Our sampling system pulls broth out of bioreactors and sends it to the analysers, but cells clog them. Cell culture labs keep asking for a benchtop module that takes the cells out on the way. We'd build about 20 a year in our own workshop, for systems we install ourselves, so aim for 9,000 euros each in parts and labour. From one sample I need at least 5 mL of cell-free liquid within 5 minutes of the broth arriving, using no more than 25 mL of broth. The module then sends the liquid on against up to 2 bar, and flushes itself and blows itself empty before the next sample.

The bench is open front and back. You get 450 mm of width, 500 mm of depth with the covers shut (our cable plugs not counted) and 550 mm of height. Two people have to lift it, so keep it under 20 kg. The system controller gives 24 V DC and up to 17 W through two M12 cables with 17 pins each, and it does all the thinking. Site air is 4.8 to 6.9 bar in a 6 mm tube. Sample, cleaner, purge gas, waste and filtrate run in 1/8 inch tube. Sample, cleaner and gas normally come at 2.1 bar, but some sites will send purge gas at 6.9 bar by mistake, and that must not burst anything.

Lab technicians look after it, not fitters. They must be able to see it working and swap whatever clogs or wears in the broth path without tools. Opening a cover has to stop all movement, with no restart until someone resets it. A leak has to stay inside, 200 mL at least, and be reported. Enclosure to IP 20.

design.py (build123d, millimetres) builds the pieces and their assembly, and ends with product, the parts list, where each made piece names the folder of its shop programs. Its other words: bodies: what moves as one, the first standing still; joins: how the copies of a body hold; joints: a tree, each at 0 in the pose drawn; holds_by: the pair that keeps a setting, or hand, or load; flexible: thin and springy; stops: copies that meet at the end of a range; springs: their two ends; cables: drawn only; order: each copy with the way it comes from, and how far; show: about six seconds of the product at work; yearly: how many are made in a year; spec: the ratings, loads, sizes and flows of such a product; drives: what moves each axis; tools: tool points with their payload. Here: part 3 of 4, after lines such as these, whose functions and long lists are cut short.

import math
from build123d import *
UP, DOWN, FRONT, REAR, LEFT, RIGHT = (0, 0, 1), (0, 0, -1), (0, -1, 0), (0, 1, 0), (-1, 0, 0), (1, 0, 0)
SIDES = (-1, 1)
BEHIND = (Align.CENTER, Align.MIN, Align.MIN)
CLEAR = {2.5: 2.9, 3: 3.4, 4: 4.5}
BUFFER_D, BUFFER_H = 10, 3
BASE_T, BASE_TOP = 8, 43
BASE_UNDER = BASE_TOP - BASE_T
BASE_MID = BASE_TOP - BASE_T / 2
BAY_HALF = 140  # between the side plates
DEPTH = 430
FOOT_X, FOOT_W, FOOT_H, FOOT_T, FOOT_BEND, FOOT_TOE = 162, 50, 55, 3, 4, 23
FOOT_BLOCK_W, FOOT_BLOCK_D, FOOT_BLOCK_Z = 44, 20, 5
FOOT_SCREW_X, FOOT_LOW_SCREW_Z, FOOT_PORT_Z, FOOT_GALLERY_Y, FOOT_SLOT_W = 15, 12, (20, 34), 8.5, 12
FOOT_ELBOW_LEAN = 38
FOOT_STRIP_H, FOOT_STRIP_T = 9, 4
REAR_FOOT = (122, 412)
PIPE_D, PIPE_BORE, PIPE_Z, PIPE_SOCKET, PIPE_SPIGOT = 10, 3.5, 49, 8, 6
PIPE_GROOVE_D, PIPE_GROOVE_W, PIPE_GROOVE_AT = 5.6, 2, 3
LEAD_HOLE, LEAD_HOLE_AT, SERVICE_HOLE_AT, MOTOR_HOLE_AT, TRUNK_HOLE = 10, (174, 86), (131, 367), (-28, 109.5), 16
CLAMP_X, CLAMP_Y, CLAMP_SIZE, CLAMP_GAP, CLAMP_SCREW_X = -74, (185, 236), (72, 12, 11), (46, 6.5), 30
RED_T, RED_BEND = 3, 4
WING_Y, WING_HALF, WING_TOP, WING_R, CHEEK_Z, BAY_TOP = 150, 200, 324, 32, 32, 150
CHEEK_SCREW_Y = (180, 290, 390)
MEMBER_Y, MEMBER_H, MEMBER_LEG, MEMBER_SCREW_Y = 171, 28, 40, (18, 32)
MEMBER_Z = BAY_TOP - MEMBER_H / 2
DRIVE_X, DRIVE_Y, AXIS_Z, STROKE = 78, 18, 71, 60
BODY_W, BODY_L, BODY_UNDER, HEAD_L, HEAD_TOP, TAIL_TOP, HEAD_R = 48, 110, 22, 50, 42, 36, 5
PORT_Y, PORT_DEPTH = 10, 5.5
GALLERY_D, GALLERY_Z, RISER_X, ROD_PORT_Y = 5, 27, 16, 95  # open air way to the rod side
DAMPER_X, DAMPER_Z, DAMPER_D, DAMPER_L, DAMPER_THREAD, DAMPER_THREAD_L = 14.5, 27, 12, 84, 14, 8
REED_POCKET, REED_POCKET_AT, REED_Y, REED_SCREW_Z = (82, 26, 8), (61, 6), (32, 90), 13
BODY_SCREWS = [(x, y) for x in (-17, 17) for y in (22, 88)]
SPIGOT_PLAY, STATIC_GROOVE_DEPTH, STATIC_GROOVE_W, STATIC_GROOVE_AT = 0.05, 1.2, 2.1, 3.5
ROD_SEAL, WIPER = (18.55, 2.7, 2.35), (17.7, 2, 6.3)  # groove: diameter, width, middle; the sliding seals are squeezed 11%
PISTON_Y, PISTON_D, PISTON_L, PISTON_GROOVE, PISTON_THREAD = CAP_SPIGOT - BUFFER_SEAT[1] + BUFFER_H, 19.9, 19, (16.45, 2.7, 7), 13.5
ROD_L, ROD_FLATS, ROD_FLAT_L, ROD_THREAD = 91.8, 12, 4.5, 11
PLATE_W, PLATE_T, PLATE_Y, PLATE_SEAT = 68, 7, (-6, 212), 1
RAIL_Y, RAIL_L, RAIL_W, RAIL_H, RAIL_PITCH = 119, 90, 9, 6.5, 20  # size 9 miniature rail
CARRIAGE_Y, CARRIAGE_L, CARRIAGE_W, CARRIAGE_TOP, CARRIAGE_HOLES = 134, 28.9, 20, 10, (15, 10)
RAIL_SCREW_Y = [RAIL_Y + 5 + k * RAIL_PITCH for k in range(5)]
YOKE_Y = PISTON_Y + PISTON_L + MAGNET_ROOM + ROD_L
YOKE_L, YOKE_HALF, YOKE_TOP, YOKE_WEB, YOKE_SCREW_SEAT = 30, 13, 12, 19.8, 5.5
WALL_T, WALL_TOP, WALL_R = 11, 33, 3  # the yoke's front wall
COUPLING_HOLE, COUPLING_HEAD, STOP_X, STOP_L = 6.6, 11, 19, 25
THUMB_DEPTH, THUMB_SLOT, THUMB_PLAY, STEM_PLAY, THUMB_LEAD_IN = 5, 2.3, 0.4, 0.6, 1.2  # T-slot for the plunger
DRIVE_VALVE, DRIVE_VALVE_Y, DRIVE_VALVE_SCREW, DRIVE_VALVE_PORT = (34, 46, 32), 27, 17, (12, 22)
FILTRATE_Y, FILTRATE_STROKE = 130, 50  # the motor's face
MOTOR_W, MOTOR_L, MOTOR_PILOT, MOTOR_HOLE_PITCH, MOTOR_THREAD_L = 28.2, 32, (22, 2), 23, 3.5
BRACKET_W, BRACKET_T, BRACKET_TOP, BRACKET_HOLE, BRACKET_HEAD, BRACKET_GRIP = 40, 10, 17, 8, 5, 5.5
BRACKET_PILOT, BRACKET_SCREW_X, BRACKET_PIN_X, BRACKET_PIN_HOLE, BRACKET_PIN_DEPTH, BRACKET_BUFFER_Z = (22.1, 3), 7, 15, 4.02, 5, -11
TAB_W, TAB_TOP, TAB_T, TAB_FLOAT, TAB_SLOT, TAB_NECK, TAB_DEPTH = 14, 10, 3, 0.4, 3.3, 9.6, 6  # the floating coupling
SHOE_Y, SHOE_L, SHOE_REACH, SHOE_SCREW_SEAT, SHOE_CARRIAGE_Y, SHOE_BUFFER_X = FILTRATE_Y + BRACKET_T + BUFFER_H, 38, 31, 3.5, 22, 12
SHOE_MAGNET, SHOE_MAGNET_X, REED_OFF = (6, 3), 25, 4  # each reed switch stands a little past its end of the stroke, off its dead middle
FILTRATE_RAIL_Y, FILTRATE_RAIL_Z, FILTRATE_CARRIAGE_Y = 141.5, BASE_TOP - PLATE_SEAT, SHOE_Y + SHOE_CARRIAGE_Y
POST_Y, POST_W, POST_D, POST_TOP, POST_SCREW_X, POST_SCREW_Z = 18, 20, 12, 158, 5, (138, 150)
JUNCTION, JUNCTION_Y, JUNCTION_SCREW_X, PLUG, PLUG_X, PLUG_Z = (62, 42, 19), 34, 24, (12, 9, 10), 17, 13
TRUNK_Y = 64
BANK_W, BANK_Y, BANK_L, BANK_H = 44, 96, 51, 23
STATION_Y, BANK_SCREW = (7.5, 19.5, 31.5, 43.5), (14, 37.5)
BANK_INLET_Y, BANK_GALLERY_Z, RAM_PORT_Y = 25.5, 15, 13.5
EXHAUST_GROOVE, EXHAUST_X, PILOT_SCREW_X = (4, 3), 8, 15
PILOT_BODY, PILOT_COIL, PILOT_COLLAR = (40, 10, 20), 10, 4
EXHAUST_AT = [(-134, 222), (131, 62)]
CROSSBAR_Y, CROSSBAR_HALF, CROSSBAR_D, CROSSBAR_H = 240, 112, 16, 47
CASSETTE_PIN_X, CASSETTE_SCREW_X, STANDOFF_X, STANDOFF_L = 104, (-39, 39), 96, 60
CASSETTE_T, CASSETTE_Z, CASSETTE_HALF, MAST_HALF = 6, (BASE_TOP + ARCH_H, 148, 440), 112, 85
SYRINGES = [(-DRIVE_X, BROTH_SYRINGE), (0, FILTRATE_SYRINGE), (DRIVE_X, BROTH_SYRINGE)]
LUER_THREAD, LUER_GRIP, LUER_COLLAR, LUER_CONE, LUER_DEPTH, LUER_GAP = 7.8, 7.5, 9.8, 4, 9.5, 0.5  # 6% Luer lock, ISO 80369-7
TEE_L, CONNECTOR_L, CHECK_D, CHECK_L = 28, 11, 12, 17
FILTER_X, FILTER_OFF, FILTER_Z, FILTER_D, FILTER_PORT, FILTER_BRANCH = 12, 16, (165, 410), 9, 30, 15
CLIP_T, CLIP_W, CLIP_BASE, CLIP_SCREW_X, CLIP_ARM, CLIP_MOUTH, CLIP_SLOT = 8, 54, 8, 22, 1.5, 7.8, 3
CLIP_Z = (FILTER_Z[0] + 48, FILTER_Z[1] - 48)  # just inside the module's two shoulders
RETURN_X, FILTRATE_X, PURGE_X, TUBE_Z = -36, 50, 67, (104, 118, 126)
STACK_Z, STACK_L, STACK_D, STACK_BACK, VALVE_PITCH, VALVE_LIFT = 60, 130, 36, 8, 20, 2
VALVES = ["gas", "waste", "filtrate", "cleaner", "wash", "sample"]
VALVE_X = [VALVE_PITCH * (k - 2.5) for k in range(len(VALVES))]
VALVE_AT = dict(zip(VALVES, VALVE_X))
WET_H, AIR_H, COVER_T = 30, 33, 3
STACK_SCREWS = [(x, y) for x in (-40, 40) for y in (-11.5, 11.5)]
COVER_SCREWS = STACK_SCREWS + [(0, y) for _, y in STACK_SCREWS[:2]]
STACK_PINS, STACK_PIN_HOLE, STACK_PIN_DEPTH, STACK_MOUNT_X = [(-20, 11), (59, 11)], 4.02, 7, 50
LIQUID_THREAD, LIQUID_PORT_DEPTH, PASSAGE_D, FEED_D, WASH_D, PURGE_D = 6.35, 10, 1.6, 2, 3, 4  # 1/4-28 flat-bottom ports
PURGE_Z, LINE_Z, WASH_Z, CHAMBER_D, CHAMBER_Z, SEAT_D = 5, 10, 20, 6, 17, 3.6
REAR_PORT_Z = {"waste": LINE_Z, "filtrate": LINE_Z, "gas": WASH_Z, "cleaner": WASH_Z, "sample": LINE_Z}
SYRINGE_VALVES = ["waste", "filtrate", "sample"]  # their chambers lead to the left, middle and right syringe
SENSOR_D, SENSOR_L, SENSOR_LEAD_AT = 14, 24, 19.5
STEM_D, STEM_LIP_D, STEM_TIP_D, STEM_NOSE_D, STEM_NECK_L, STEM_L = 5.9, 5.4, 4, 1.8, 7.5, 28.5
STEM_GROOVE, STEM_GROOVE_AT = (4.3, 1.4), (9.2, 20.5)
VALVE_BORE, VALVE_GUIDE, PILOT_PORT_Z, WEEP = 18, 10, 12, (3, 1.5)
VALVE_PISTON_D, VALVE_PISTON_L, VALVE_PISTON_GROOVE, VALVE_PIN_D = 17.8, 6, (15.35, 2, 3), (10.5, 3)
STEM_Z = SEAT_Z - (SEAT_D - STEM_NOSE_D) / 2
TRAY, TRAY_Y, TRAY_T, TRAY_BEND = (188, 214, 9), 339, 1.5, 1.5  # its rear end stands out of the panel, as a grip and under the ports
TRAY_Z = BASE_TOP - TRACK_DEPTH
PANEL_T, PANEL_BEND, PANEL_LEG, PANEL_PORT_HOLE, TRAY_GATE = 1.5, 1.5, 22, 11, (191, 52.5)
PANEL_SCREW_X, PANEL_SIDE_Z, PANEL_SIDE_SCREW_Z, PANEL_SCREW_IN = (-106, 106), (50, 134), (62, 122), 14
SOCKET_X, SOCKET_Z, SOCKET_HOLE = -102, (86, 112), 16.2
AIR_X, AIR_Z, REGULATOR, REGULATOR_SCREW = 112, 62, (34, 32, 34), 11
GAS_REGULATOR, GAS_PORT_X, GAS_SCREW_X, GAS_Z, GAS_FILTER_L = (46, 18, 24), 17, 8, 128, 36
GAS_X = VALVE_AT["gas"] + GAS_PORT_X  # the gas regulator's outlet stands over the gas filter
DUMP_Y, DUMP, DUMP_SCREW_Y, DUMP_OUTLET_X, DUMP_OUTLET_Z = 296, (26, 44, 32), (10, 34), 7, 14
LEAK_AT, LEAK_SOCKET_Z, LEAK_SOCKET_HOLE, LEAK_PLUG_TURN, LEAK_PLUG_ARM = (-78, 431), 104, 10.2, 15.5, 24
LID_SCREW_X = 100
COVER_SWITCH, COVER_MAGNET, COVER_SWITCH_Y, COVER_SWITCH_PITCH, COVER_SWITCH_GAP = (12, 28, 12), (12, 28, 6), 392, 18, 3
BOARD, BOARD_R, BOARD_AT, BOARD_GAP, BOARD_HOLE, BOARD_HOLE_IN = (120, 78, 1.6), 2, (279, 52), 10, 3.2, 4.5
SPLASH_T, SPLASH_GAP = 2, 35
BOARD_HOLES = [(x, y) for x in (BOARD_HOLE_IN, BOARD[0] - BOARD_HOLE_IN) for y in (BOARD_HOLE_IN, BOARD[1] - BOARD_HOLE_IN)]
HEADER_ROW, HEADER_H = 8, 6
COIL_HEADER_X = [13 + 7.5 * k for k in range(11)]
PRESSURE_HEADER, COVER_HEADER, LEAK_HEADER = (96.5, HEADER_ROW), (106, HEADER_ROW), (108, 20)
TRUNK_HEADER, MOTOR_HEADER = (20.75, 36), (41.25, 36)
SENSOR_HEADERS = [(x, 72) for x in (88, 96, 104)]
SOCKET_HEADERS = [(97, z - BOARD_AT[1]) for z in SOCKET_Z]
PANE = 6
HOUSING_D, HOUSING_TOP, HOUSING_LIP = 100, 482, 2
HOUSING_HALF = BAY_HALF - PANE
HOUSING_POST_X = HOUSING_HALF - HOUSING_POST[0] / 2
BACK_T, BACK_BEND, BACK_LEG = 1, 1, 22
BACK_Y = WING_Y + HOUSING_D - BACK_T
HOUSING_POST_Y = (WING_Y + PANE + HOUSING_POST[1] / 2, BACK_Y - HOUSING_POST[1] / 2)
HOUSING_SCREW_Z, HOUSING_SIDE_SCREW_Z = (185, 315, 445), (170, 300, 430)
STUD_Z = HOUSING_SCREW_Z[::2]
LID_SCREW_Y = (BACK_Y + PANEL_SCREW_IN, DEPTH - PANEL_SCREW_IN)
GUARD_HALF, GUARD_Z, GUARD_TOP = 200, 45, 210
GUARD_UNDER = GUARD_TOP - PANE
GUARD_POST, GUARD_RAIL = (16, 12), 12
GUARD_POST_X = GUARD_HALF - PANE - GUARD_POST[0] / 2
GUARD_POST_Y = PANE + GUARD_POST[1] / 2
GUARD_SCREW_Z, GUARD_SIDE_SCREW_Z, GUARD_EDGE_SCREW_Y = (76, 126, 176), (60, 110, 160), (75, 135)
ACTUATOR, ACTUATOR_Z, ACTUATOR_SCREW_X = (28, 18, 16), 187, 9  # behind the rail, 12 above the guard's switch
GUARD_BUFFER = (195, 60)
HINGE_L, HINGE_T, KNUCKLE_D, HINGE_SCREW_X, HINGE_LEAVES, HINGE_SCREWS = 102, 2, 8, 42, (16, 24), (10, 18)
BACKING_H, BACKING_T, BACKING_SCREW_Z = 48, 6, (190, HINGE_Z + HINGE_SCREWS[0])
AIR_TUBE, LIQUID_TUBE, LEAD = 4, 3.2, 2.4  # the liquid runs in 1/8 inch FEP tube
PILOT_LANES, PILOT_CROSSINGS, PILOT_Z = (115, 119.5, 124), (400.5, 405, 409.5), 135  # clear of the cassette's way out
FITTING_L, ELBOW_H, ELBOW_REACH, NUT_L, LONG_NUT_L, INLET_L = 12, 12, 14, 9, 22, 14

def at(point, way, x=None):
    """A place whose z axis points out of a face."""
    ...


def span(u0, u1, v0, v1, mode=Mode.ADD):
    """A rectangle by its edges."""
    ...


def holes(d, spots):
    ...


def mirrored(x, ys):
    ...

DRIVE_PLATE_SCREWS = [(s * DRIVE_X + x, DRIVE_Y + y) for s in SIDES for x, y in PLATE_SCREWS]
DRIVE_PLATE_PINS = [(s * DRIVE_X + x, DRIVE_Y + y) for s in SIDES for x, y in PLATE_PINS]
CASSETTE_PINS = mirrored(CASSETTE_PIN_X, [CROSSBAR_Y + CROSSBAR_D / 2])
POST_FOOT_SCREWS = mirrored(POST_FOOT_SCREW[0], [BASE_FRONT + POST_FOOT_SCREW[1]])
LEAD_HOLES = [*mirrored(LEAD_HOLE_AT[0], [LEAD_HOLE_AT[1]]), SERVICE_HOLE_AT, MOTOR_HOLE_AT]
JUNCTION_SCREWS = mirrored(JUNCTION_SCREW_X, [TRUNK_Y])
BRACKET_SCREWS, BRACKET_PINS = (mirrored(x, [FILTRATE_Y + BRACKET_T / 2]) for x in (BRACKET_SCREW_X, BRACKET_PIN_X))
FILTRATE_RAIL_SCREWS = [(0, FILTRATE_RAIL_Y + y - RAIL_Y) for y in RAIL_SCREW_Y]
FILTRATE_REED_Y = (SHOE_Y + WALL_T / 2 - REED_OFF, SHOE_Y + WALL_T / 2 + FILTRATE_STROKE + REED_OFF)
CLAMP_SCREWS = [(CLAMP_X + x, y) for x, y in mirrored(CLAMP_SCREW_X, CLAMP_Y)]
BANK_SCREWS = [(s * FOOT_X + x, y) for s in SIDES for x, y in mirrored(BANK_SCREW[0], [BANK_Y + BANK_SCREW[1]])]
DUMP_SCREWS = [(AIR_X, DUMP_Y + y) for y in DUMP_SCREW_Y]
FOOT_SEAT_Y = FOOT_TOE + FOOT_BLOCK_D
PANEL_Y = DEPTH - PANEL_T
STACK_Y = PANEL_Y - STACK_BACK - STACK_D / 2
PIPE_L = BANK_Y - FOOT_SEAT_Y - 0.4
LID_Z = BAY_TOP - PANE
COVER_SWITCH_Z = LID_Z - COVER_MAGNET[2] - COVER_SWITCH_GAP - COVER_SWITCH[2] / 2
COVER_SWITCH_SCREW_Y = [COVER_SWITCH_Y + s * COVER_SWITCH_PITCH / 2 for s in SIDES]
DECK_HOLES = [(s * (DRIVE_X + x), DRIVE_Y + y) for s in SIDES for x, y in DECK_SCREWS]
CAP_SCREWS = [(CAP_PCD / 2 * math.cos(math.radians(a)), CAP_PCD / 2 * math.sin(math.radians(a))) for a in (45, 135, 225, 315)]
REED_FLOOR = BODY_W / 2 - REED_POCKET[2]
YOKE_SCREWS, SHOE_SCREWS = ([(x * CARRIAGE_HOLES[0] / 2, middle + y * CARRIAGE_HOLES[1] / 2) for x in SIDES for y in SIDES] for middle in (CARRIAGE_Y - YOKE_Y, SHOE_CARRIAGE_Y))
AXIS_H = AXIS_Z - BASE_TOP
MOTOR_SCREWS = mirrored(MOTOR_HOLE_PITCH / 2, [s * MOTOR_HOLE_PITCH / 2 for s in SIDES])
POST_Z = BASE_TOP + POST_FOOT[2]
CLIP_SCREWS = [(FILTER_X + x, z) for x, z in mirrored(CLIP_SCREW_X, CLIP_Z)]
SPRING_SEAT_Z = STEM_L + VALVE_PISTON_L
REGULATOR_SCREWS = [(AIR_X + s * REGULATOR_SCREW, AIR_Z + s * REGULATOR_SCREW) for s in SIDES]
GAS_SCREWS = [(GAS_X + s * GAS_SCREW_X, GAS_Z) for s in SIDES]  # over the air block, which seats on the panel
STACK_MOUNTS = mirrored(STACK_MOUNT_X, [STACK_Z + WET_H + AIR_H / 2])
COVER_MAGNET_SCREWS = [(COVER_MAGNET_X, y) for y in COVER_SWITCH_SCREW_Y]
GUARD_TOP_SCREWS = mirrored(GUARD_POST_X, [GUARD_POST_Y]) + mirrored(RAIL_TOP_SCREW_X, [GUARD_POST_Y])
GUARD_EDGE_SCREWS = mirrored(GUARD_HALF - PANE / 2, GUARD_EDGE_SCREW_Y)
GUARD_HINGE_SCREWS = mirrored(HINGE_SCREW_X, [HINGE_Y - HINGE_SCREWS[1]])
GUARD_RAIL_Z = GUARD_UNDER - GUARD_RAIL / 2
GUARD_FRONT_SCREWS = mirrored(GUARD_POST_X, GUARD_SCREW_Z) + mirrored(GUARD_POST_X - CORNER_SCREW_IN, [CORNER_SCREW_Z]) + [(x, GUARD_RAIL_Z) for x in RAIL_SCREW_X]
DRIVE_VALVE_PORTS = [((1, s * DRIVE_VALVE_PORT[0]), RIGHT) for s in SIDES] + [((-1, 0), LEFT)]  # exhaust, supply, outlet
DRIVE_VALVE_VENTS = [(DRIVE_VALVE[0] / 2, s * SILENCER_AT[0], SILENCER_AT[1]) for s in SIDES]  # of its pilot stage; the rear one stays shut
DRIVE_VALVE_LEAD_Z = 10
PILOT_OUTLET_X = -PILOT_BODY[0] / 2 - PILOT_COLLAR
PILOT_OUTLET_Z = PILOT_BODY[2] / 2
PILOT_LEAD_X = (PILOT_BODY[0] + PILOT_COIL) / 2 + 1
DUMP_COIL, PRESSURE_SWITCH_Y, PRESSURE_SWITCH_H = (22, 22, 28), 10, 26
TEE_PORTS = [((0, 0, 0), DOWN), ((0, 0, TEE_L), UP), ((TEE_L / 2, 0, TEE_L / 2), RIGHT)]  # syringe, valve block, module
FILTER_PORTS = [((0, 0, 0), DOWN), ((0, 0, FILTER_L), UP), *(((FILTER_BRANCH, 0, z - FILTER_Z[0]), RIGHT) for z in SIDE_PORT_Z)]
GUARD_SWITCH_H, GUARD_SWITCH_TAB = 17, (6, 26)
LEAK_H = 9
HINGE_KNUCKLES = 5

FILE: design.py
def hinge_leaf(fixed):
    """The pin lies on the x axis. A rib on the moving leaf meets the fixed one when the guard is upright."""
    r, pitch = KNUCKLE_D / 2, HINGE_L / HINGE_KNUCKLES
    out, seat = (Vector(UP), Vector(FRONT)) if fixed else (Vector(FRONT), Vector(UP))
    back = Plane(-seat * r, out.cross(seat), seat)
    width, screw = HINGE_LEAVES[not fixed], HINGE_SCREWS[not fixed]
    with BuildPart() as leaf:
        with BuildSketch(back) as plate:
            span(-HINGE_L / 2, HINGE_L / 2, r + 0.2, width)
            fillet(plate.vertices().group_by(Axis.Y)[-1], 3)
            holes(CLEAR[4], mirrored(HINGE_SCREW_X, [screw]))
        extrude(amount=HINGE_T)
        for k in range(not fixed, HINGE_KNUCKLES, 2):
            x = (k + 0.5) * pitch - HINGE_L / 2
            with Locations(at((x, 0, 0), RIGHT)):
                Cylinder(r, pitch - 0.1)
            with Locations(back.location * Pos(x * back.x_dir.X, 0)):
                Box(pitch - 0.1, r + 0.3, HINGE_T, align=BEHIND)
        with Locations(at((0, 0, 0), RIGHT)):
            Cylinder(2 if fixed else 2.02, HINGE_L - 2, mode=Mode.ADD if fixed else Mode.SUBTRACT)
        if not fixed:
            with Locations(back.location * Pos(0, r + 4)):
                Box(3 * pitch, 3, KNUCKLE_D - HINGE_T, align=BEHIND)
    return leaf.part


def make_hinge_fixed_leaf():
    return hinge_leaf(True)


def make_hinge_moving_leaf():
    return hinge_leaf(False)


# ---------------------------------------------------------------- places

DRIVES = [Pos(s * DRIVE_X, DRIVE_Y, AXIS_Z) for s in SIDES]
RAMS = [DRIVES[0], DRIVES[1] * Pos(0, STROKE, 0)]
MOTOR = at((0, FILTRATE_Y, AXIS_Z), REAR, LEFT)
TAB = at((0, SHOE_Y + TAB_DEPTH - (TAB_SLOT + TAB_T) / 2, AXIS_Z), REAR, LEFT)
DAMPER_SEATS = [at((s * (DRIVE_X - DAMPER_X), DRIVE_Y + BODY_L, AXIS_Z + DAMPER_Z), REAR, RIGHT) for s in SIDES]
DAMPER_RODS = [seat * Pos(0, 0, out) for seat, out in zip(DAMPER_SEATS, (0, STROKE))]
DAMPER_REACH = YOKE_Y - BODY_L  # from a damper's seat to its yoke, drawn back
STACK = Pos(0, STACK_Y, STACK_Z)
STEMS = [STACK * Pos(x, 0, STEM_Z) for x in VALVE_X]
DRIVE_VALVES = [drive * Pos(0, DRIVE_VALVE_Y, HEAD_TOP) * Rot(0, 0, 90 - 90 * s) for s, drive in zip(SIDES, DRIVES)]
STATIONS = [Pos(s * FOOT_X, BANK_Y + y, BASE_TOP + BANK_H) * Rot(0, 0, 90 - 90 * s) for s in SIDES for y in STATION_Y]
RAM_STATIONS, PILOT_STATIONS = STATIONS[::4], STATIONS[1:4] + STATIONS[5:]
BARRELS = [at((x, CROSSBAR_Y, AXIS_Z), REAR, RIGHT) for x, _ in SYRINGES]
TEES = [at((x, CROSSBAR_Y + syringe["length"] + LUER_GAP, AXIS_Z), REAR, UP) for x, syringe in SYRINGES]
BOARD_PLACE = Plane((BOARD_GAP - BAY_HALF, *BOARD_AT), REAR, RIGHT).location
DUMP_PLACE = Pos(AIR_X, DUMP_Y, BASE_TOP)
GAS_PLACE = Pos(GAS_X, DEPTH, GAS_Z)
CASSETTE_FACE = CROSSBAR_Y - CASSETTE_T
FILTER_Y = CASSETTE_FACE + FILTER_OFF - CLIP_BASE
MODULE = Pos(FILTER_X, FILTER_Y, FILTER_Z[0])
MODULE_PORTS = [MODULE * at(*port) for port in FILTER_PORTS]
TEE_ENDS, TEE_BRANCHES = ([tee * at(*port) for tee in TEES] for port in TEE_PORTS[1:])
SENSORS = [STACK * at((VALVE_AT[name], LIQUID_PORT_DEPTH - STACK_D / 2, WASH_Z), FRONT, UP) for name in SYRINGE_VALVES]
REAR_PORTS = {name: STACK * at((VALVE_AT[name], STACK_D / 2 - LIQUID_PORT_DEPTH, z), REAR, RIGHT) for name, z in REAR_PORT_Z.items()}
PURGE_PORT = STACK * at((VALVE_X[-1], LIQUID_PORT_DEPTH - STACK_D / 2, PURGE_Z), FRONT, UP)
LEAK_SOCKET = at((LEAK_AT[0], DEPTH, LEAK_SOCKET_Z), REAR, DOWN)
DECK_Z = AXIS_Z + TAIL_TOP
POST_TOP_Z = HOUSING_TOP - PANE
STOP_Y = CASSETTE_FACE - BUFFER_H - STROKE - DRIVE_Y  # the stop screw's face, drawn back
PIPE_Y = (FOOT_SEAT_Y + BANK_Y) / 2
LEAN = math.radians(FOOT_ELBOW_LEAN)
LID_SCREWS = mirrored(LID_SCREW_X, LID_SCREW_Y)
PANEL_SIDE_SCREWS = [(s, DEPTH - PANEL_SCREW_IN, z) for s in SIDES for z in PANEL_SIDE_SCREW_Z]
MEMBER_SCREWS = [(s, MEMBER_Y + y, MEMBER_Z) for s in SIDES for y in MEMBER_SCREW_Y]


def from_above(spots, z):
    return [Pos(x, y, z) for x, y in spots]


def from_below(spots, z):
    return [at((x, y, z), DOWN) for x, y in spots]


def from_front(spots, y):
    return [at((x, y, z), FRONT, RIGHT) for x, z in spots]


def from_rear(spots, y):
    return [at((x, y, z), REAR, RIGHT) for x, z in spots]


def from_sides(spots, half, way=1):
    return [at((s * half, y, z), (s * way, 0, 0)) for s, y, z in spots]


def on(frames, *places):
    return [frame * place for frame in frames for place in places]


def along(y, way=REAR):
    return at((0, y, 0), way, RIGHT)


PLACES = {
    "Dowel": from_above(CASSETTE_PINS + DRIVE_PLATE_PINS, BASE_UNDER),
    "Rear foot": from_above(mirrored(REAR_FOOT[0], [REAR_FOOT[1]]), 0),
    "Rear foot nut": from_below(mirrored(REAR_FOOT[0], [REAR_FOOT[1]]), BASE_UNDER),
    "Foot": from_above(mirrored(FOOT_X, [FOOT_TOE]), 0),
    "Foot strip": from_above(mirrored(FOOT_X, [FOOT_TOE - FOOT_T]), 0),
    "Foot screw": from_front([(s * FOOT_X + x, z) for s in SIDES for x, z in mirrored(FOOT_SCREW_X, [BASE_MID])], FOOT_TOE - FOOT_T - FOOT_STRIP_T),
    "Foot block screw": from_front([(s * FOOT_X + x, z) for s in SIDES for x, z in mirrored(FOOT_SCREW_X, [FOOT_LOW_SCREW_Z])], FOOT_TOE - FOOT_T),
    "Foot elbow": [at((s * FOOT_X, FOOT_TOE, z), FRONT, arm) for s in SIDES for z, arm in zip(FOOT_PORT_Z, ((s * math.sin(LEAN), 0, math.cos(LEAN)), UP))],
    "Foot plug": from_below(mirrored(FOOT_X, [FOOT_TOE + FOOT_GALLERY_Y]), FOOT_BLOCK_Z),
    "Air pipe": from_rear(mirrored(FOOT_X, [PIPE_Z]), PIPE_Y),
    "Pipe O-ring": [at((s * FOOT_X, PIPE_Y + end * (PIPE_L / 2 + PIPE_GROOVE_AT), PIPE_Z), REAR) for s in SIDES for end in SIDES],
    "Manifold": from_above(mirrored(FOOT_X, [BANK_Y]), BASE_TOP),
    "Manifold screw": from_below(BANK_SCREWS, BASE_UNDER),
    "Manifold plug": [place for s in SIDES for place in (
        *from_sides([(s, BANK_Y + BANK_INLET_Y, BASE_TOP + BANK_GALLERY_Z), (s, BANK_Y + RAM_PORT_Y, PIPE_Z)], FOOT_X + BANK_W / 2), at((s * FOOT_X, BANK_Y + BANK_L, BASE_TOP + BANK_GALLERY_Z), REAR))],
    "Manifold elbow": [at((s * (FOOT_X - BANK_W / 2), BANK_Y + BANK_INLET_Y, BASE_TOP + BANK_GALLERY_Z), (-s, 0, 0), REAR) for s in SIDES],
    "Manifold fitting": [at((s * (FOOT_X - BANK_W / 2), BANK_Y + RAM_PORT_Y, PIPE_Z), (-s, 0, 0), REAR) for s in SIDES],
    "Pilot screw": on(STATIONS, *[Pos(s * PILOT_SCREW_X, 0, PILOT_BODY[2] - 5) for s in SIDES]),
    "Exhaust fitting": from_above(EXHAUST_AT, BASE_TOP),
    "Grommet": from_above(LEAD_HOLES, BASE_TOP),
    "Cable clamp": from_above([(CLAMP_X, y) for y in CLAMP_Y], BASE_UNDER - CLAMP_SIZE[2]),
    "Clamp screw": from_below(CLAMP_SCREWS, BASE_UNDER - CLAMP_SIZE[2]),
    "Cheek screw": from_sides([(s, y, BASE_MID) for s in SIDES for y in CHEEK_SCREW_Y], BAY_HALF + RED_T),
    "Member nut": from_sides(MEMBER_SCREWS, BAY_HALF - RED_T, -1),
    "Member screw": from_sides(MEMBER_SCREWS, BAY_HALF + RED_T),
    "Deck screw": from_above(DECK_HOLES, DECK_Z + RED_T),
    "Guard buffer": from_rear(mirrored(GUARD_BUFFER[0], [GUARD_BUFFER[1]]), WING_Y),
    "Drilling plug": [drive * place for s, drive in zip(SIDES, DRIVES) for place in (
        Pos(s * RISER_X, PORT_Y, HEAD_TOP), at((s * BODY_W / 2, PORT_Y, GALLERY_Z), (s, 0, 0)), Pos(0, ROD_PORT_Y, TAIL_TOP))],
    "Gallery plug": on(DRIVES, at((0, BODY_L, GALLERY_Z), REAR)),
    "Screw plug": on(DRIVES, at((0, 0, GALLERY_Z), FRONT)),
    "Damper nut": on(DAMPER_RODS, Pos(0, 0, DAMPER_REACH - 3.2), Pos(0, 0, DAMPER_REACH + WALL_T)),
    "Drive fitting": [drive * at((s * side * BODY_W / 2, PORT_Y, 0), (s * side, 0, 0), REAR) for s, drive in zip(SIDES, DRIVES) for side in SIDES],
    "Reed switch": [drive * at((-s * REED_FLOOR, y, 0), (-s, 0, 0), (0, -s, 0)) for s, drive in zip(SIDES, DRIVES) for y in REED_Y]
                   + [at((SHOE_MAGNET_X, y, BASE_TOP), UP, FRONT) for y in FILTRATE_REED_Y],
    "End cap": on(DRIVES, along(0, FRONT)),
    "Cap O-ring": on(DRIVES, along(STATIC_GROOVE_AT)),
    "Cap buffer": on(DRIVES, along(PISTON_Y - BUFFER_H, FRONT)),
    "Cap screw": on(DRIVES, *from_front(CAP_SCREWS, -2.5)),
    "Gland": on(DRIVES, along(BODY_L)),
    "Gland O-ring": on(DRIVES, along(BODY_L - STATIC_GROOVE_AT)),
    "Rod seal": on(DRIVES, along(BODY_L + ROD_SEAL[2])),
    "Rod wiper": on(DRIVES, along(BODY_L + WIPER[2])),
    "Gland screw": on(DRIVES, *from_rear(CAP_SCREWS, BODY_L + 2.5)),
    "Piston": on(RAMS, along(PISTON_Y)),
    "Piston seal": on(RAMS, along(PISTON_Y + PISTON_GROOVE[2])),
    "Piston magnet": on(RAMS, along(PISTON_Y + PISTON_L)),
    "Piston rod": on(RAMS, along(YOKE_Y - ROD_L)),
    "Drive plate": on(DRIVES, Pos(0, 0, -AXIS_H)),
    "Body screw": on(DRIVES, *from_below(BODY_SCREWS, 0.1 - AXIS_H)),
    "Drive plate screw": from_above(DRIVE_PLATE_SCREWS, BASE_TOP + PLATE_T),
    "Rail": on(DRIVES, Pos(0, RAIL_Y, -BODY_UNDER)) + [Pos(0, FILTRATE_RAIL_Y, FILTRATE_RAIL_Z)],
    "Rail screw": on(DRIVES, *from_above([(0, y) for y in RAIL_SCREW_Y], RAIL_H - 3.5 - BODY_UNDER)) + from_above(FILTRATE_RAIL_SCREWS, FILTRATE_RAIL_Z + RAIL_H - 3.5),
    "Carriage": on(RAMS, Pos(0, CARRIAGE_Y, -BODY_UNDER)) + [Pos(0, FILTRATE_CARRIAGE_Y, FILTRATE_RAIL_Z)],
    "Yoke": on(RAMS, Pos(0, YOKE_Y, 0)),
    "Yoke screw": on(RAMS, *from_above([(x, YOKE_Y + y) for x, y in YOKE_SCREWS], YOKE_SCREW_SEAT)),
    "Coupling screw": on(RAMS, along(YOKE_Y)),

    "Stop screw": on(RAMS, at((STOP_X, STOP_Y - 2.8, 0), REAR, UP)),
    "Stop nut": on(RAMS, at((STOP_X, YOKE_Y + WALL_T, 0), REAR, UP)),
    "Broth plunger": on(RAMS, along(YOKE_Y + YOKE_L - THUMB_DEPTH)),
    "Drive valve screw": on(DRIVE_VALVES, *[Pos(0, s * DRIVE_VALVE_SCREW, DRIVE_VALVE[2] - 7) for s in SIDES]),
    "Drive valve fitting": on(DRIVE_VALVES, *[at((x * DRIVE_VALVE[0] / 2, y, DRIVE_VALVE_PORT[1]), way, REAR) for (x, y), way in DRIVE_VALVE_PORTS]),
    "Silencer": [valve * at(vent, RIGHT) for valve, vent in zip(DRIVE_VALVES, DRIVE_VALVE_VENTS[::-1])],
    "Bracket dowel": from_above(BRACKET_PINS, BASE_UNDER),
    "Bracket screw": from_below(BRACKET_SCREWS, BASE_UNDER),
    "Motor screw": on([MOTOR], *from_above(MOTOR_SCREWS, BRACKET_GRIP)),
    "Filtrate yoke screw": from_above([(x, SHOE_Y + y) for x, y in SHOE_SCREWS], AXIS_Z + SHOE_SCREW_SEAT),
    "Post screw": from_below(mirrored(POST_SCREW_X, [POST_Y + POST_D / 2]), BASE_TOP + 0.1),
    "Post foot screw": from_above(POST_FOOT_SCREWS, POST_Z),
    "Switch screw": from_front(mirrored(POST_SCREW_X, POST_SCREW_Z), POST_Y),
    "Junction screw": from_above(JUNCTION_SCREWS, BASE_TOP + 6),
    "Sensor plug": from_above(mirrored(PLUG_X, [JUNCTION_Y]), BASE_TOP + PLUG_Z),
    "Luer tee": TEES,
    "Check valve": [MODULE_PORTS[3], TEE_BRANCHES[1]],
    # On the module's foot, head and lower side port, and on the three branches; the last four lead to the valve block, and are undone to free the cassette.
    "Luer connector": [*MODULE_PORTS[:3], TEE_BRANCHES[0], TEE_BRANCHES[1] * Pos(0, 0, CHECK_L), TEE_BRANCHES[2], MODULE_PORTS[3] * Pos(0, 0, CHECK_L), *TEE_ENDS],
    "Cassette screw": from_front([(x, AXIS_Z) for x in CASSETTE_SCREW_X], CASSETTE_FACE),
    "Stop buffer": from_rear([(x, AXIS_Z) for x in (STOP_X - DRIVE_X, STOP_X + DRIVE_X, SHOE_BUFFER_X)], CASSETTE_FACE) + from_front([(0, AXIS_Z + BRACKET_BUFFER_Z)], FILTRATE_Y + BRACKET_T),
    "Filter clip": [Pos(FILTER_X, FILTER_Y, z) * Rot(0, 0, 180) for z in CLIP_Z],
    "Clip screw": from_rear(CLIP_SCREWS, CROSSBAR_Y),
    "Cassette standoff": from_front(mirrored(STANDOFF_X, [MEMBER_Z]), CASSETTE_FACE),
    "Standoff screw": from_rear(mirrored(STANDOFF_X, [MEMBER_Z]), CROSSBAR_Y),
    "Cassette thumb screw": from_front(mirrored(STANDOFF_X, [MEMBER_Z]), MEMBER_Y),
    "Stack dowel": on([STACK], *from_above(STACK_PINS, WET_H - 6)),
    "Stem O-ring": on(STEMS, *[Pos(0, 0, z) for z in STEM_GROOVE_AT]),
    "Valve piston O-ring": on(STEMS, Pos(0, 0, STEM_L + VALVE_PISTON_GROOVE[2])),
    "Valve spring": on(STEMS, Pos(0, 0, SPRING_SEAT_Z)),
    "Cover screw": on([STACK], *from_above(COVER_SCREWS, WET_H + AIR_H + COVER_T)),
    "Stack washer": on([STACK], *from_below(STACK_SCREWS, 0)),
    "Stack screw": on([STACK], *from_below(STACK_SCREWS, -0.8)),
    "Stack mount screw": from_rear(STACK_MOUNTS, DEPTH),
    "Pilot elbow": [STACK * at((x, -STACK_D / 2, WET_H + PILOT_PORT_Z), FRONT, UP) for x in VALVE_X],
    "Pressure sensor": SENSORS,
    "Tube nut": on(SENSORS, Pos(0, 0, SENSOR_L)) + [PURGE_PORT],
    "Port plug": on([STACK], *from_sides([(1, 0, WASH_Z), (-1, 0, PURGE_Z)], STACK_L / 2 - LIQUID_PORT_DEPTH)),
    "Relief valve": [STACK * at((STACK_L / 2 - LIQUID_PORT_DEPTH, 0, PURGE_Z), RIGHT, DOWN)],
    "Long tube nut": [place for name, place in REAR_PORTS.items() if name != "gas"],
    "Panel nut": from_sides(PANEL_SIDE_SCREWS, BAY_HALF - PANEL_T, -1) + from_below(LID_SCREWS[1::2], LID_Z - PANEL_T),
    "Panel screw": from_rear([(x, BASE_MID) for x in PANEL_SCREW_X], DEPTH) + from_sides(PANEL_SIDE_SCREWS, BAY_HALF + RED_T),
    "Supply plug": from_rear([(SOCKET_X, SOCKET_Z[0])], DEPTH),
    "Signal socket": from_rear([(SOCKET_X, SOCKET_Z[1])], DEPTH),
    "Socket nut": from_front([(SOCKET_X, z) for z in SOCKET_Z], PANEL_Y),
    "Leak socket": [LEAK_SOCKET],
    "Leak socket nut": from_front([(LEAK_AT[0], LEAK_SOCKET_Z)], PANEL_Y),
    "Cover switch screw": from_sides([(1, y, COVER_SWITCH_Z) for y in COVER_SWITCH_SCREW_Y], BAY_HALF + RED_T) + from_above(COVER_MAGNET_SCREWS, BAY_TOP),
    "Regulator screw": from_rear(REGULATOR_SCREWS, DEPTH),
    "Gas regulator screw": from_front(GAS_SCREWS, PANEL_Y),
    "Gas connector": [REAR_PORTS["gas"] * Pos(0, 0, GAS_FILTER_L)],
    "Supply fitting": from_rear([(AIR_X, AIR_Z)], PANEL_Y) + from_front([(AIR_X, AIR_Z)], PANEL_Y - REGULATOR[1]) + from_rear([(AIR_X, AIR_Z)], DUMP_Y + DUMP[1]),
    "Dump fitting": on([DUMP_PLACE], *from_front(mirrored(DUMP_OUTLET_X, [DUMP_OUTLET_Z]), 0)),
    "Dump screw": from_below(DUMP_SCREWS, BASE_UNDER),
    "Board standoff": on([BOARD_PLACE], *from_above(BOARD_HOLES, -BOARD_GAP)),
    "Board screw": on([BOARD_PLACE], *from_below(BOARD_HOLES, -BOARD_GAP - RED_T), *from_above(BOARD_HOLES, BOARD[2] + SPLASH_GAP + SPLASH_T)),
    "Cover standoff": on([BOARD_PLACE], *from_above(BOARD_HOLES, BOARD[2])),
    "Lid screw": from_above(LID_SCREWS[1::2], BAY_TOP),
    "Housing side": [Plane.YZ.offset(x).location for x in (-BAY_HALF, HOUSING_HALF)],
    "Housing post": [Pos(s * HOUSING_POST_X, y, BAY_TOP) * Rot(0, 0, turn) for y, turn in zip(HOUSING_POST_Y, (0, 180)) for s in SIDES],
    "Housing screw": from_front(mirrored(HOUSING_POST_X, HOUSING_SCREW_Z), WING_Y) + from_above(mirrored(HOUSING_POST_X, HOUSING_POST_Y), HOUSING_TOP)
                     + from_sides([(s, y, HOUSING_SIDE_SCREW_Z[2]) for s in SIDES for y in HOUSING_POST_Y], BAY_HALF) + from_front(mirrored(HINGE_SCREW_X, BACKING_SCREW_Z[:1]), WING_Y),
    "Housing frame screw": from_sides([(s, y, z) for s in SIDES for y in HOUSING_POST_Y for z in HOUSING_SIDE_SCREW_Z[:2]], BAY_HALF + RED_T),
    "Back nut": from_below(LID_SCREWS[::2], LID_Z - BACK_T),
    "Back screw": from_above(LID_SCREWS[::2], BAY_TOP),
    "Wall stud": from_rear(mirrored(HOUSING_POST_X, STUD_Z), BACK_Y),
    "Guard side": [Plane.YZ.offset(x).location for x in (-GUARD_HALF, GUARD_HALF - PANE)],
    "Guard post": [Pos(s * GUARD_POST_X, GUARD_POST_Y, GUARD_Z) * Rot(0, 0, 90 - 90 * s) for s in SIDES],
    "Actuator screw": from_rear(mirrored(ACTUATOR_SCREW_X, [GUARD_RAIL_Z]), PANE + GUARD_RAIL + ACTUATOR[1]),
    "Guard screw": from_front(GUARD_FRONT_SCREWS, 0) + from_above(GUARD_TOP_SCREWS, GUARD_TOP)
                   + from_sides([(s, GUARD_POST_Y, z) for s in SIDES for z in GUARD_SIDE_SCREW_Z], GUARD_HALF),
    "Guard edge screw": from_above(GUARD_EDGE_SCREWS, GUARD_TOP),
    "Leaf screw": from_above(GUARD_HINGE_SCREWS, GUARD_TOP + HINGE_T),
    "Hinge screw": from_front(mirrored(HINGE_SCREW_X, BACKING_SCREW_Z[1:]), WING_Y - HINGE_T),
    "Hinge washer": from_below(GUARD_HINGE_SCREWS, GUARD_UNDER),
    "Hinge nut": from_below(GUARD_HINGE_SCREWS, GUARD_UNDER - 0.8),
}
PLACES["Reed screw"] = on(PLACES["Reed switch"], Pos(0, REED_SCREW_Z, 2))


# ---------------------------------------------------------------- tubes and wires


def point(place, x=0, y=0, z=0):
    return (place * Pos(x, y, z)).position


def run(d, finish, *corners):
    """A tube or wire along straight lines, bent round each corner."""
    corners, radius = [Vector(c) for c in corners], 3.4 * d
    ways = [(b - a).normalized() for a, b in zip(corners, corners[1:])]
    gaps = [(b - a).length for a, b in zip(corners, corners[1:])]
    turns = [math.radians(a.get_angle(b)) for a, b in zip(ways, ways[1:])]
    least = [0, *(radius * math.tan(turn / 2) for turn in turns), 0]
    room = [gap / (a + b) if a + b else 1 for gap, a, b in zip(gaps, least, least[1:])]
    marks = [(corners[0], ways[0])]
    for k, turn in enumerate(turns):
        r = radius * min(0.99 * room[k], 0.99 * room[k + 1], 2.5 if finish == "white plastic" else 1)
        inward = (ways[k + 1] - ways[k] * math.cos(turn)).normalized()
        start, count = corners[k + 1] - ways[k] * r * math.tan(turn / 2), math.ceil(turn / 0.8)
        for a in (turn * i / count for i in range(count + 1)):
            marks.append((start + ways[k] * r * math.sin(a) + inward * r * (1 - math.cos(a)), ways[k] * math.cos(a) + inward * math.sin(a)))
    marks.append((corners[-1], ways[-1]))
    marks = [m for m, after in zip(marks, marks[1:]) if (after[0] - m[0]).length > 1 or m is marks[0]] + marks[-1:]
    return {"d": d, "finish": finish, "through": [["frame", [round(v, 2) for v in p], [round(v, 3) for v in way]] for p, way in marks]}


def mouth(name, number, out=-3):
    """A point on the axis of a fitting's tube socket, so far outside it."""
    place = PLACES[name][number - 1]
    if "elbow" in name:
        return point(place, ELBOW_REACH + out, 0, ELBOW_H)
    return point(place, z={"Supply fitting": INLET_L, "Tube nut": LIQUID_PORT_DEPTH + NUT_L, "Luer connector": CONNECTOR_L}.get(name, FITTING_L) + out)


def air(*corners):
    return run(AIR_TUBE, "white plastic", *corners)


def pipework(*corners):
    return run(AIR_TUBE, "light grey plastic", *corners)


def liquid(*corners):
    return run(LIQUID_TUBE, "#e4ece8 plastic", *corners)


def drive_tubes():
    """The foot feeds the rod side while the ram valve is on; the grey valve then feeds or vents the cap side."""
    tubes = []
    for k, s in enumerate(SIDES):
        outlet, cap, rod, foot = mouth("Drive valve fitting", 3 * k + 3, 14), mouth("Drive fitting", 2 * k + 1, 13), mouth("Drive fitting", 2 * k + 2, 4), mouth("Foot elbow", 2 * k + 2, 24)
        riser = mouth("Foot elbow", 2 * k + 1, 5)
        loop = [(-120, 30, 131), (riser.X, riser.Y, 93)] if s < 0 else [(166, 50, 139), (riser.X, riser.Y, 84)]
        tubes += [air(mouth("Drive valve fitting", 3 * k + 3), outlet, cap, mouth("Drive fitting", 2 * k + 1)),
                  air(mouth("Drive fitting", 2 * k + 2), rod, foot + Vector(s * 3, 0, 3), mouth("Foot elbow", 2 * k + 2, 2), mouth("Foot elbow", 2 * k + 2)),
                  air(mouth("Drive valve fitting", 3 * k + 2), mouth("Drive valve fitting", 3 * k + 2, 4), *loop[s < 0:], riser, mouth("Foot elbow", 2 * k + 1))]
    left, right = mouth("Drive valve fitting", 1, 60), mouth("Drive valve fitting", 4, 24)
    (x, y), z = EXHAUST_AT[0], 110
    return tubes + [air(mouth("Drive valve fitting", 1), left, (left.X, 126, z), (x, 126, z), (x, y, z), mouth("Exhaust fitting", 1)),
                    air(mouth("Drive valve fitting", 4), right, mouth("Exhaust fitting", 2, 14), mouth("Exhaust fitting", 2))]


def pilot_outlet(station):
    return point(station, PILOT_OUTLET_X + 3, 0, PILOT_OUTLET_Z)


def pilot_tubes():
    """From the banks, along the cheeks and over the stack to the fluid valves"""
    tubes = []
    for k, (station, valve) in enumerate(zip(PILOT_STATIONS, (1, 2, 3, 6, 5, 4))):
        start, end, lane, y = pilot_outlet(station), mouth("Pilot elbow", valve), SIDES[k // 3] * PILOT_LANES[k % 3], PILOT_CROSSINGS[k % 3]
        tubes.append(pipework(start, (lane, start.Y, start.Z), (lane, 215, start.Z), (lane, 262, PILOT_Z), (lane, y, PILOT_Z), (end.X, y, PILOT_Z), (end.X, end.Y, PILOT_Z), end))
    return tubes


def ram_tubes():
    """From each ram valve down to its pipe"""
    tubes = []
    for n, station in enumerate(RAM_STATIONS, 1):
        start, bow = pilot_outlet(station), mouth("Manifold fitting", n, 15)
        tubes.append(pipework(start, (bow.X, start.Y, start.Z), bow, mouth("Manifold fitting", n)))
    return tubes


def supply_tubes():
    left, right, cross = mouth("Dump fitting", 1), mouth("Dump fitting", 2), CROSSBAR_Y + CROSSBAR_D + 6
    gas, sterile, bow = point(GAS_PLACE, -GAS_PORT_X, GAS_REGULATOR[1] + PILOT_COLLAR - 3), point(PLACES["Gas connector"][0], z=CONNECTOR_L - 3), DEPTH + 42
    return [run(6, "blue plastic", mouth("Supply fitting", 2), mouth("Supply fitting", 3)),
            pipework(left, (left.X, cross, left.Z), (-121, cross, left.Z), (-121, 190, left.Z), mouth("Manifold elbow", 1, 25), mouth("Manifold elbow", 1)),
            pipework(right, (right.X, cross, right.Z), mouth("Manifold elbow", 2, 100), mouth("Manifold elbow", 2)),
            liquid(gas, (gas.X, bow, gas.Z), (sterile.X, bow, sterile.Z), sterile)]


def liquid_tubes():
    """Right syringe to the module's foot, its head to the left syringe, its lower side port to the middle one; each also to the valves. The purge gallery leads to the upper side port."""
    foot, head, side, left, middle, right, shell, *ends = (mouth("Luer connector", n) for n in range(1, len(PLACES["Luer connector"]) + 1))
    low, mid, high = TUBE_Z
    bow, past, purge = head.Z + 16, CROSSBAR_Y + 35, mouth("Tube nut", 4, 75)

    def down(x, z, end):
        return [(x, FILTER_Y, z), (x, past, z), (end.X, end.Y, z), end]

    tubes = [liquid(foot, *down(FILTER_X, mid, right)),
             liquid(side, (FILTRATE_X, FILTER_Y, side.Z), *down(FILTRATE_X, high, middle)),
             liquid(head, (FILTER_X, FILTER_Y, bow), (RETURN_X, FILTER_Y, bow), *down(RETURN_X, mid, left)),
             liquid(mouth("Tube nut", 4), purge, (purge.X, purge.Y, high), (PURGE_X, past, high), (PURGE_X, FILTER_Y, high), (PURGE_X, FILTER_Y, shell.Z), shell)]
    for n, end in enumerate(ends, 1):
        port = mouth("Tube nut", n, 12)
        tubes.append(liquid(end, (end.X, end.Y + 15, end.Z), (end.X, end.Y + 15, low), (port.X, port.Y, low), port, mouth("Tube nut", n)))
    return tubes


def header(x, y=HEADER_ROW):
    return point(BOARD_PLACE, x, y, BOARD[2] + HEADER_H)


LOOM_Z, RISER_LANE = BASE_UNDER - 4, -112


def to_board(lane, y, end):
    """Under the base, through the clamps and up through the slot."""
    return [(lane, y, LOOM_Z), (lane, end.Y, LOOM_Z), (RISER_LANE, end.Y, LOOM_Z), (RISER_LANE, end.Y, end.Z), end]


def to_upper_row(lane, y, after, end):
    """Through the clamps, under the coil leads, and up through the slot behind the given one of them."""
    gap, low, riser = header(sum(COIL_HEADER_X[after:after + 2]) / 2).Y, LOOM_Z - 5, RISER_LANE + 4
    return [(lane, y, LOOM_Z), (lane, CLAMP_Y[1] + 12, LOOM_Z), (lane, CLAMP_Y[1] + 36, low), (lane, gap, low), (riser, gap, low), (riser, gap, BASE_TOP + 5), (riser, end.Y, end.Z), end]


def to_service_hole(k, z, end):
    """One of three, down through the grommet on the right, and across under the base."""
    x, y, low = Vector(*SERVICE_HOLE_AT, LOOM_Z) + Vector(((1, -1.9, -7), (-1.9, 0, -4), (1, 1.9, -7))[k])
    return [(x, y, z), (x, y, low), (RISER_LANE, end.Y, low), (RISER_LANE, end.Y, end.Z), end]


def coil_leads():
    leads = []
    for station, lane, k in zip(STATIONS, (-85, -88, -91, -94, -65, -62, -59, -56), (3, 2, 1, 0, 6, 7, 8, 9)):
        start = point(station, PILOT_LEAD_X, 0, 1)
        leads.append(run(LEAD, "black rubber", start, (start.X, start.Y, LOOM_Z), *to_board(lane, start.Y, header(COIL_HEADER_X[k]))))
    for s, valve, lane, k, colour in zip(SIDES, DRIVE_VALVES, (-82, -68), (4, 5), ("black rubber", "yellow plastic")):
        x, y = s * LEAD_HOLE_AT[0], LEAD_HOLE_AT[1]
        leads.append(run(LEAD, colour, *(point(valve, DRIVE_VALVE[0] / 2 + out, 0, DRIVE_VALVE_LEAD_Z) for out in (3, 9)), (x, y, 58), (x, y, LOOM_Z), *to_board(lane, y, header(COIL_HEADER_X[k]))))
    tops = (point(DUMP_PLACE, 0, DUMP[1] - DUMP_COIL[1] / 2, DUMP[2] + DUMP_COIL[2]), point(DUMP_PLACE, 0, PRESSURE_SWITCH_Y, DUMP[2] + PRESSURE_SWITCH_H))
    for k, (top, end, z) in enumerate(zip(tops, (header(COIL_HEADER_X[10]), header(*PRESSURE_HEADER)), (113, 118))):
        leads.append(run(LEAD, "black rubber", top, (top.X, top.Y, z), *to_service_hole(k, z, end)))
    start = point(MOTOR, MOTOR_W / 2, 0, MOTOR_HOLE_AT[1] - FILTRATE_Y)
    return leads + [run(3, "black rubber", start, (*MOTOR_HOLE_AT, start.Z), (*MOTOR_HOLE_AT, LOOM_Z - 5), (-71.5, start.Y, LOOM_Z - 5), *to_upper_row(-71.5, 165, 3, header(*MOTOR_HEADER)))]


def sensor_leads():
    leads, box_rear, box_z = [], JUNCTION_Y + JUNCTION[1], BASE_TOP + 10
    for k, switch in enumerate(PLACES["Reed switch"][:4]):
        s, lane = SIDES[k // 2], (44, 38)[k % 2]
        start, end = point(switch, z=6), Vector(s * (PLUG_X + PLUG[0] / 2), JUNCTION_Y - PLUG[1] / 2, BASE_TOP + PLUG_Z + (1.5, -1.5)[k % 2])
        leads.append(run(LEAD, "grey plastic", start, (s * lane, start.Y, start.Z), (s * lane, end.Y, end.Z), end))
    near, far = (point(switch, 9, 0, 3) for switch in PLACES["Reed switch"][4:])
    tab, leak, trunk = Vector(0, POST_Y + POST_D + 3, POST_TOP - GUARD_SWITCH_TAB[1]), header(*LEAK_HEADER), header(*TRUNK_HEADER)
    floor, tees, cover = TRAY_Z + TRAY_T, TEE_BRANCHES[0].position.Y, Vector(BAY_HALF - COVER_SWITCH[0] / 2 - 3, COVER_SWITCH_Y - COVER_SWITCH[1] / 2, COVER_SWITCH_Z)
    sensing = [(LEAK_AT[0] + 11, LEAK_AT[1]), (DRIVE_X, LEAK_AT[1]), (DRIVE_X, STACK_Y - 20), (-DRIVE_X, STACK_Y - 20), (-DRIVE_X, tees - 10), (DRIVE_X, tees - 10),
               (DRIVE_X, FILTER_Y), (RETURN_X, FILTER_Y)]  # stuck to the tray, under the wet joints
    plug, tail, puck = point(LEAK_SOCKET, LEAK_PLUG_ARM, 0, LEAK_PLUG_TURN), point(LEAK_SOCKET, z=-15), Vector(LEAK_AT[0], LEAK_AT[1] + 5, floor + LEAK_H)
    leads += [run(LEAD, "grey plastic", near, near - Vector(0, 25, 0), (12, box_rear + 12, box_z), (12, box_rear, box_z)),
              run(LEAD, "grey plastic", far, far - Vector(0, 10, 0), (40, far.Y - 28, 50), (40, 120, 50), (24, box_rear + 14, box_z), (24, box_rear, box_z)),
              run(LEAD, "grey plastic", tab, (0, tab.Y, 98), (-14, 40, 76), (-14, 40, BASE_TOP + JUNCTION[2])),
              run(LEAD, "grey plastic", cover, *to_service_hole(2, cover.Z, header(*COVER_HEADER))),
              run(3.5, "grey plastic", puck, puck + Vector(0, 0, 8), plug - Vector(0, 0, 8), plug),
              run(LEAD, "grey plastic", tail, (tail.X, 404, tail.Z), (-92, 404, 99), (-92, 404, leak.Z), (-108, 404, leak.Z), (-108, leak.Y, leak.Z), leak),
              run(LEAD, "orange plastic", *((x, y, floor + LEAD / 2 + 0.1) for x, y in sensing)),
              run(4, "grey plastic", (0, TRUNK_Y, BASE_TOP), (0, TRUNK_Y, LOOM_Z - 3), *to_upper_row(-76, TRUNK_Y, 1, trunk))]
    for sensor, spot, y, lane in zip(SENSORS, SENSOR_HEADERS, (394, 397, 400), (-104, -107, -110)):
        start, end, z = point(sensor, SENSOR_D / 2 + 1, 0, LIQUID_PORT_DEPTH + SENSOR_LEAD_AT), header(*spot), PILOT_Z + 6
        leads.append(run(LEAD, "grey plastic", start, (start.X, start.Y, z), (start.X, y, z), (lane, y, z), (lane, end.Y, z), (lane, end.Y, end.Z), end))
    for socket, spot in zip(PLACES["Supply plug"] + PLACES["Signal socket"], SOCKET_HEADERS):
        end = header(*spot)
        leads.append(run(5, "grey plastic", point(socket, z=-19), (SOCKET_X, end.Y, end.Z), end))
    return leads


# ---------------------------------------------------------------- order of assembly


def copies(name, *numbers):
    return [f"{name}-{n}" for n in numbers or range(1, len(PLACES.get(name, [0])) + 1)]


def put(names, way, travel, **more):
    return {"put": [names] if isinstance(names, str) else names, "from": list(way), "travel": travel, **more}


def drive_in(name, *numbers, travel=45, **more):
    """Screws, fittings and nuts, each along its own axis: one step for each direction."""
    steps = {}
    for copy in copies(name, *numbers):
        way = PLACES[name][int(copy.rpartition("-")[2]) - 1].z_axis.direction
        steps.setdefault(tuple(round(v, 3) + 0.0 for v in way), []).append(copy)
    return [put(names, way, travel, **more) for way, names in steps.items()]


def group(name, steps, way, travel):
    return [{"group": name, "steps": steps}, put(f"@{name}", way, travel)]


def luer_on(copy, way):
    """Down behind the mast, and onto its port of the fibre module."""
    return {"put": [copy], "path": [list(Vector(way) * (LUER_DEPTH + 0.5)), [0, 40, 0], [0, 0, 350]]}


def nth(k, count):
    """The numbers of the k-th set of so many copies."""
    return range(k * count + 1, (k + 1) * count + 1)


def rail_steps(k, first, carriage, slide):
    """The carriage is pushed aside for the screws under it."""
    under = [i for i, y in zip(nth(k, 5), RAIL_SCREW_Y) if abs(first + y - RAIL_Y - carriage) < CARRIAGE_L / 2 + 3]
    return [put([f"Rail-{k + 1}", f"Carriage-{k + 1}"], UP, 30), *drive_in("Rail screw", *(i for i in nth(k, 5) if i not in under)),
            *drive_in("Rail screw", *under, aside={f"Carriage-{k + 1}": [0, slide, 0]})]


def drive_steps(k):
    n, s, side = k + 1, SIDES[k], ("left", "right")[k]
    return [
        {"put": [f"Drive body {side}-1"]},
        *drive_in("Drilling plug", *nth(k, 3), travel=20), *drive_in("Gallery plug", n, travel=20), *drive_in("Screw plug", n), *drive_in("Drive fitting", *nth(k, 2)),
        *drive_in("Reed switch", *nth(k, 2)), *drive_in("Reed screw", *nth(k, 2)), put([f"Damper-{n}", f"Damper rod-{n}"], REAR, 100), *drive_in("Damper nut", 2 * n - 1),
        *group(f"{side} piston", [{"put": [f"Piston rod-{n}"]}, put(f"Piston magnet-{n}", FRONT, 30), put(f"Piston-{n}", FRONT, 30), put(f"Piston seal-{n}", FRONT, 20)], FRONT, 200),
        *group(f"{side} gland", [{"put": [f"Gland-{n}"]}, put(f"Gland O-ring-{n}", FRONT, 20), put(f"Rod seal-{n}", REAR, 20), put(f"Rod wiper-{n}", REAR, 20)], REAR, 110),
        *drive_in("Gland screw", *nth(k, 4), travel=100),
        *group(f"{side} cap", [{"put": [f"End cap-{n}"]}, put(f"Cap O-ring-{n}", REAR, 20), put(f"Cap buffer-{n}", REAR, 20)], FRONT, 30),
        *drive_in("Cap screw", *nth(k, 4)),
        *group(f"{side} slide", [{"put": [f"Drive plate-{n}"]}, *rail_steps(k, RAIL_Y, CARRIAGE_Y + k * STROKE, -s * STROKE)], DOWN, 40),
        *drive_in("Body screw", *nth(k, 4)),
        *group(f"{side} yoke", [{"put": [f"Yoke-{n}"]}, put(f"Stop nut-{n}", REAR, 30), *drive_in("Stop screw", n)], REAR, 100),
        *drive_in("Yoke screw", *nth(k, 4), travel=70), *drive_in("Coupling screw", n, travel=110), *drive_in("Damper nut", 2 * n, travel=90),
    ]


def bank_steps(k):
    n, side = k + 1, ("left", "right")[k]
    valves = [f"Ram valve-{n}", *copies("Pilot valve", *nth(k, 3))]
    return [
        *group(f"{side} bank", [{"put": [f"Manifold-{n}"]}, *drive_in("Manifold plug", *nth(k, 3)), *drive_in("Manifold fitting", n), *drive_in("Manifold elbow", n),
                                put(valves, UP, 40), *drive_in("Pilot screw", *nth(k, 8))], UP, 130),
        *drive_in("Manifold screw", *nth(k, 2), travel=60),
        *group(f"{side} pipe", [{"put": [f"Air pipe-{n}"]}, put(f"Pipe O-ring-{2 * n - 1}", FRONT, 10), put(f"Pipe O-ring-{2 * n}", REAR, 10)], FRONT, 120),
        *group(f"{side} foot block", [{"put": [f"Foot block-{n}"]}, *drive_in("Foot plug", n)], FRONT, 60),
        put(f"Front foot-{n}", FRONT, 40), put(f"Foot strip-{n}", FRONT, 40), *drive_in("Foot screw", *nth(k, 2), travel=60), *drive_in("Foot block screw", *nth(k, 2)),
        *(step for i in nth(k, 2) for step in drive_in("Foot elbow", i)),
    ]


def valve_steps():
    """The air side is shut by screws of its own, so that the wet block comes off without freeing the springs."""
    steps = [{"put": ["Air block-1"]}, put(copies("Stack dowel"), DOWN, 20)]
    for k, name in enumerate(VALVES):
        steps += group(f"{name} stem", [{"put": [f"Valve stem-{k + 1}"]}, put(f"Stem O-ring-{2 * k + 2}", DOWN, 30), put(f"Stem O-ring-{2 * k + 1}", DOWN, 20),
                                        put(f"Valve piston O-ring-{k + 1}", DOWN, 45)], UP, 60)
    return steps + [put(copies("Valve spring"), UP, 30), put("Spring cover-1", UP, 20), *drive_in("Cover screw"), put("Valve block-1", DOWN, 30),
                    *drive_in("Stack washer"), *drive_in("Stack screw", travel=60), *drive_in("Pilot elbow"), *drive_in("Pressure sensor"), *drive_in("Tube nut"), *drive_in("Port plug"),
                    *drive_in("Relief valve")]


def housing_steps():
    """Each side is screwed to its cheek; front and top then go between them with play."""
    steps = []
    for k, s in enumerate(SIDES):
        steps += group(f"housing side {k + 1}", [{"put": [f"Housing side-{k + 1}"]}, put(copies("Housing post", k + 1, k + 3), (-s, 0, 0), 20), *drive_in("Housing screw", *nth(5 + k, 2))], UP, 340)
    return steps + [*drive_in("Housing frame screw", travel=80), *drive_in("Wall stud", travel=200),
                    *group("housing front", [{"put": ["Housing front-1"]}, put("Hinge backing-1", REAR, 40), *drive_in("Housing screw", 15, 16)], UP, 340),
                    put("Housing top-1", UP, 20), *drive_in("Housing screw", *range(1, 11), travel=170)]


ORDER = [
    {"put": ["Base plate-1"]}, put(copies("Dowel") + copies("Bracket dowel"), UP, 30),
    *(step for n in (1, 2) for step in group(f"rear foot {n}", [{"put": [f"Rear foot-{n}", f"Rear foot pad-{n}"]}, put(f"Rear foot nut-{n}", UP, 30)], DOWN, 30)),
    *drive_in("Exhaust fitting"), *drive_in("Grommet", travel=20),
    *group("left drive", drive_steps(0), UP, 60), *group("right drive", drive_steps(1), UP, 130), *drive_in("Drive plate screw", travel=130),
    *bank_steps(0), *bank_steps(1),
    *group("junction box", [{"put": ["Junction box-1"]}, put(copies("Sensor plug"), FRONT, 20)], UP, 120), *drive_in("Junction screw", travel=120),
    *rail_steps(2, FILTRATE_RAIL_Y, FILTRATE_CARRIAGE_Y, FILTRATE_STROKE),
    *drive_in("Reed switch", 5, 6, travel=120), *drive_in("Reed screw", 5, 6, travel=120),
    *group("filtrate yoke", [{"put": ["Filtrate yoke-1"]}, put("Yoke magnet-1", DOWN, 20)], UP, 120), *drive_in("Filtrate yoke screw", travel=120),
    # The motor comes down onto its dowels, and its tab into the yoke.
    *group("filtrate drive", [{"put": ["Filtrate motor-1", "Filtrate screw-1"]}, put("Motor bracket-1", REAR, 40), *drive_in("Motor screw"), put("Stop buffer-4", REAR, 30),
                              put("Tab nut-1", REAR, 30), put("Coupling tab-1", REAR, 30)], UP, 120),
    *drive_in("Bracket screw"),
    *group("centre post", [{"put": ["Centre post-1"]}, put("Post foot-1", DOWN, 20), *drive_in("Post screw"), put("Guard switch-1", UP, 40), *drive_in("Switch screw")], FRONT, 60),
    *drive_in("Post foot screw", travel=150),
    put("Drive deck-1", UP, 80), *drive_in("Deck screw", travel=90),
    *(step for k in (0, 1) for step in group(f"drive valve {k + 1}", [{"put": [f"Drive valve-{k + 1}"]}, *drive_in("Drive valve fitting", *nth(k, 3)), *drive_in("Silencer", k + 1)], UP, 70)),
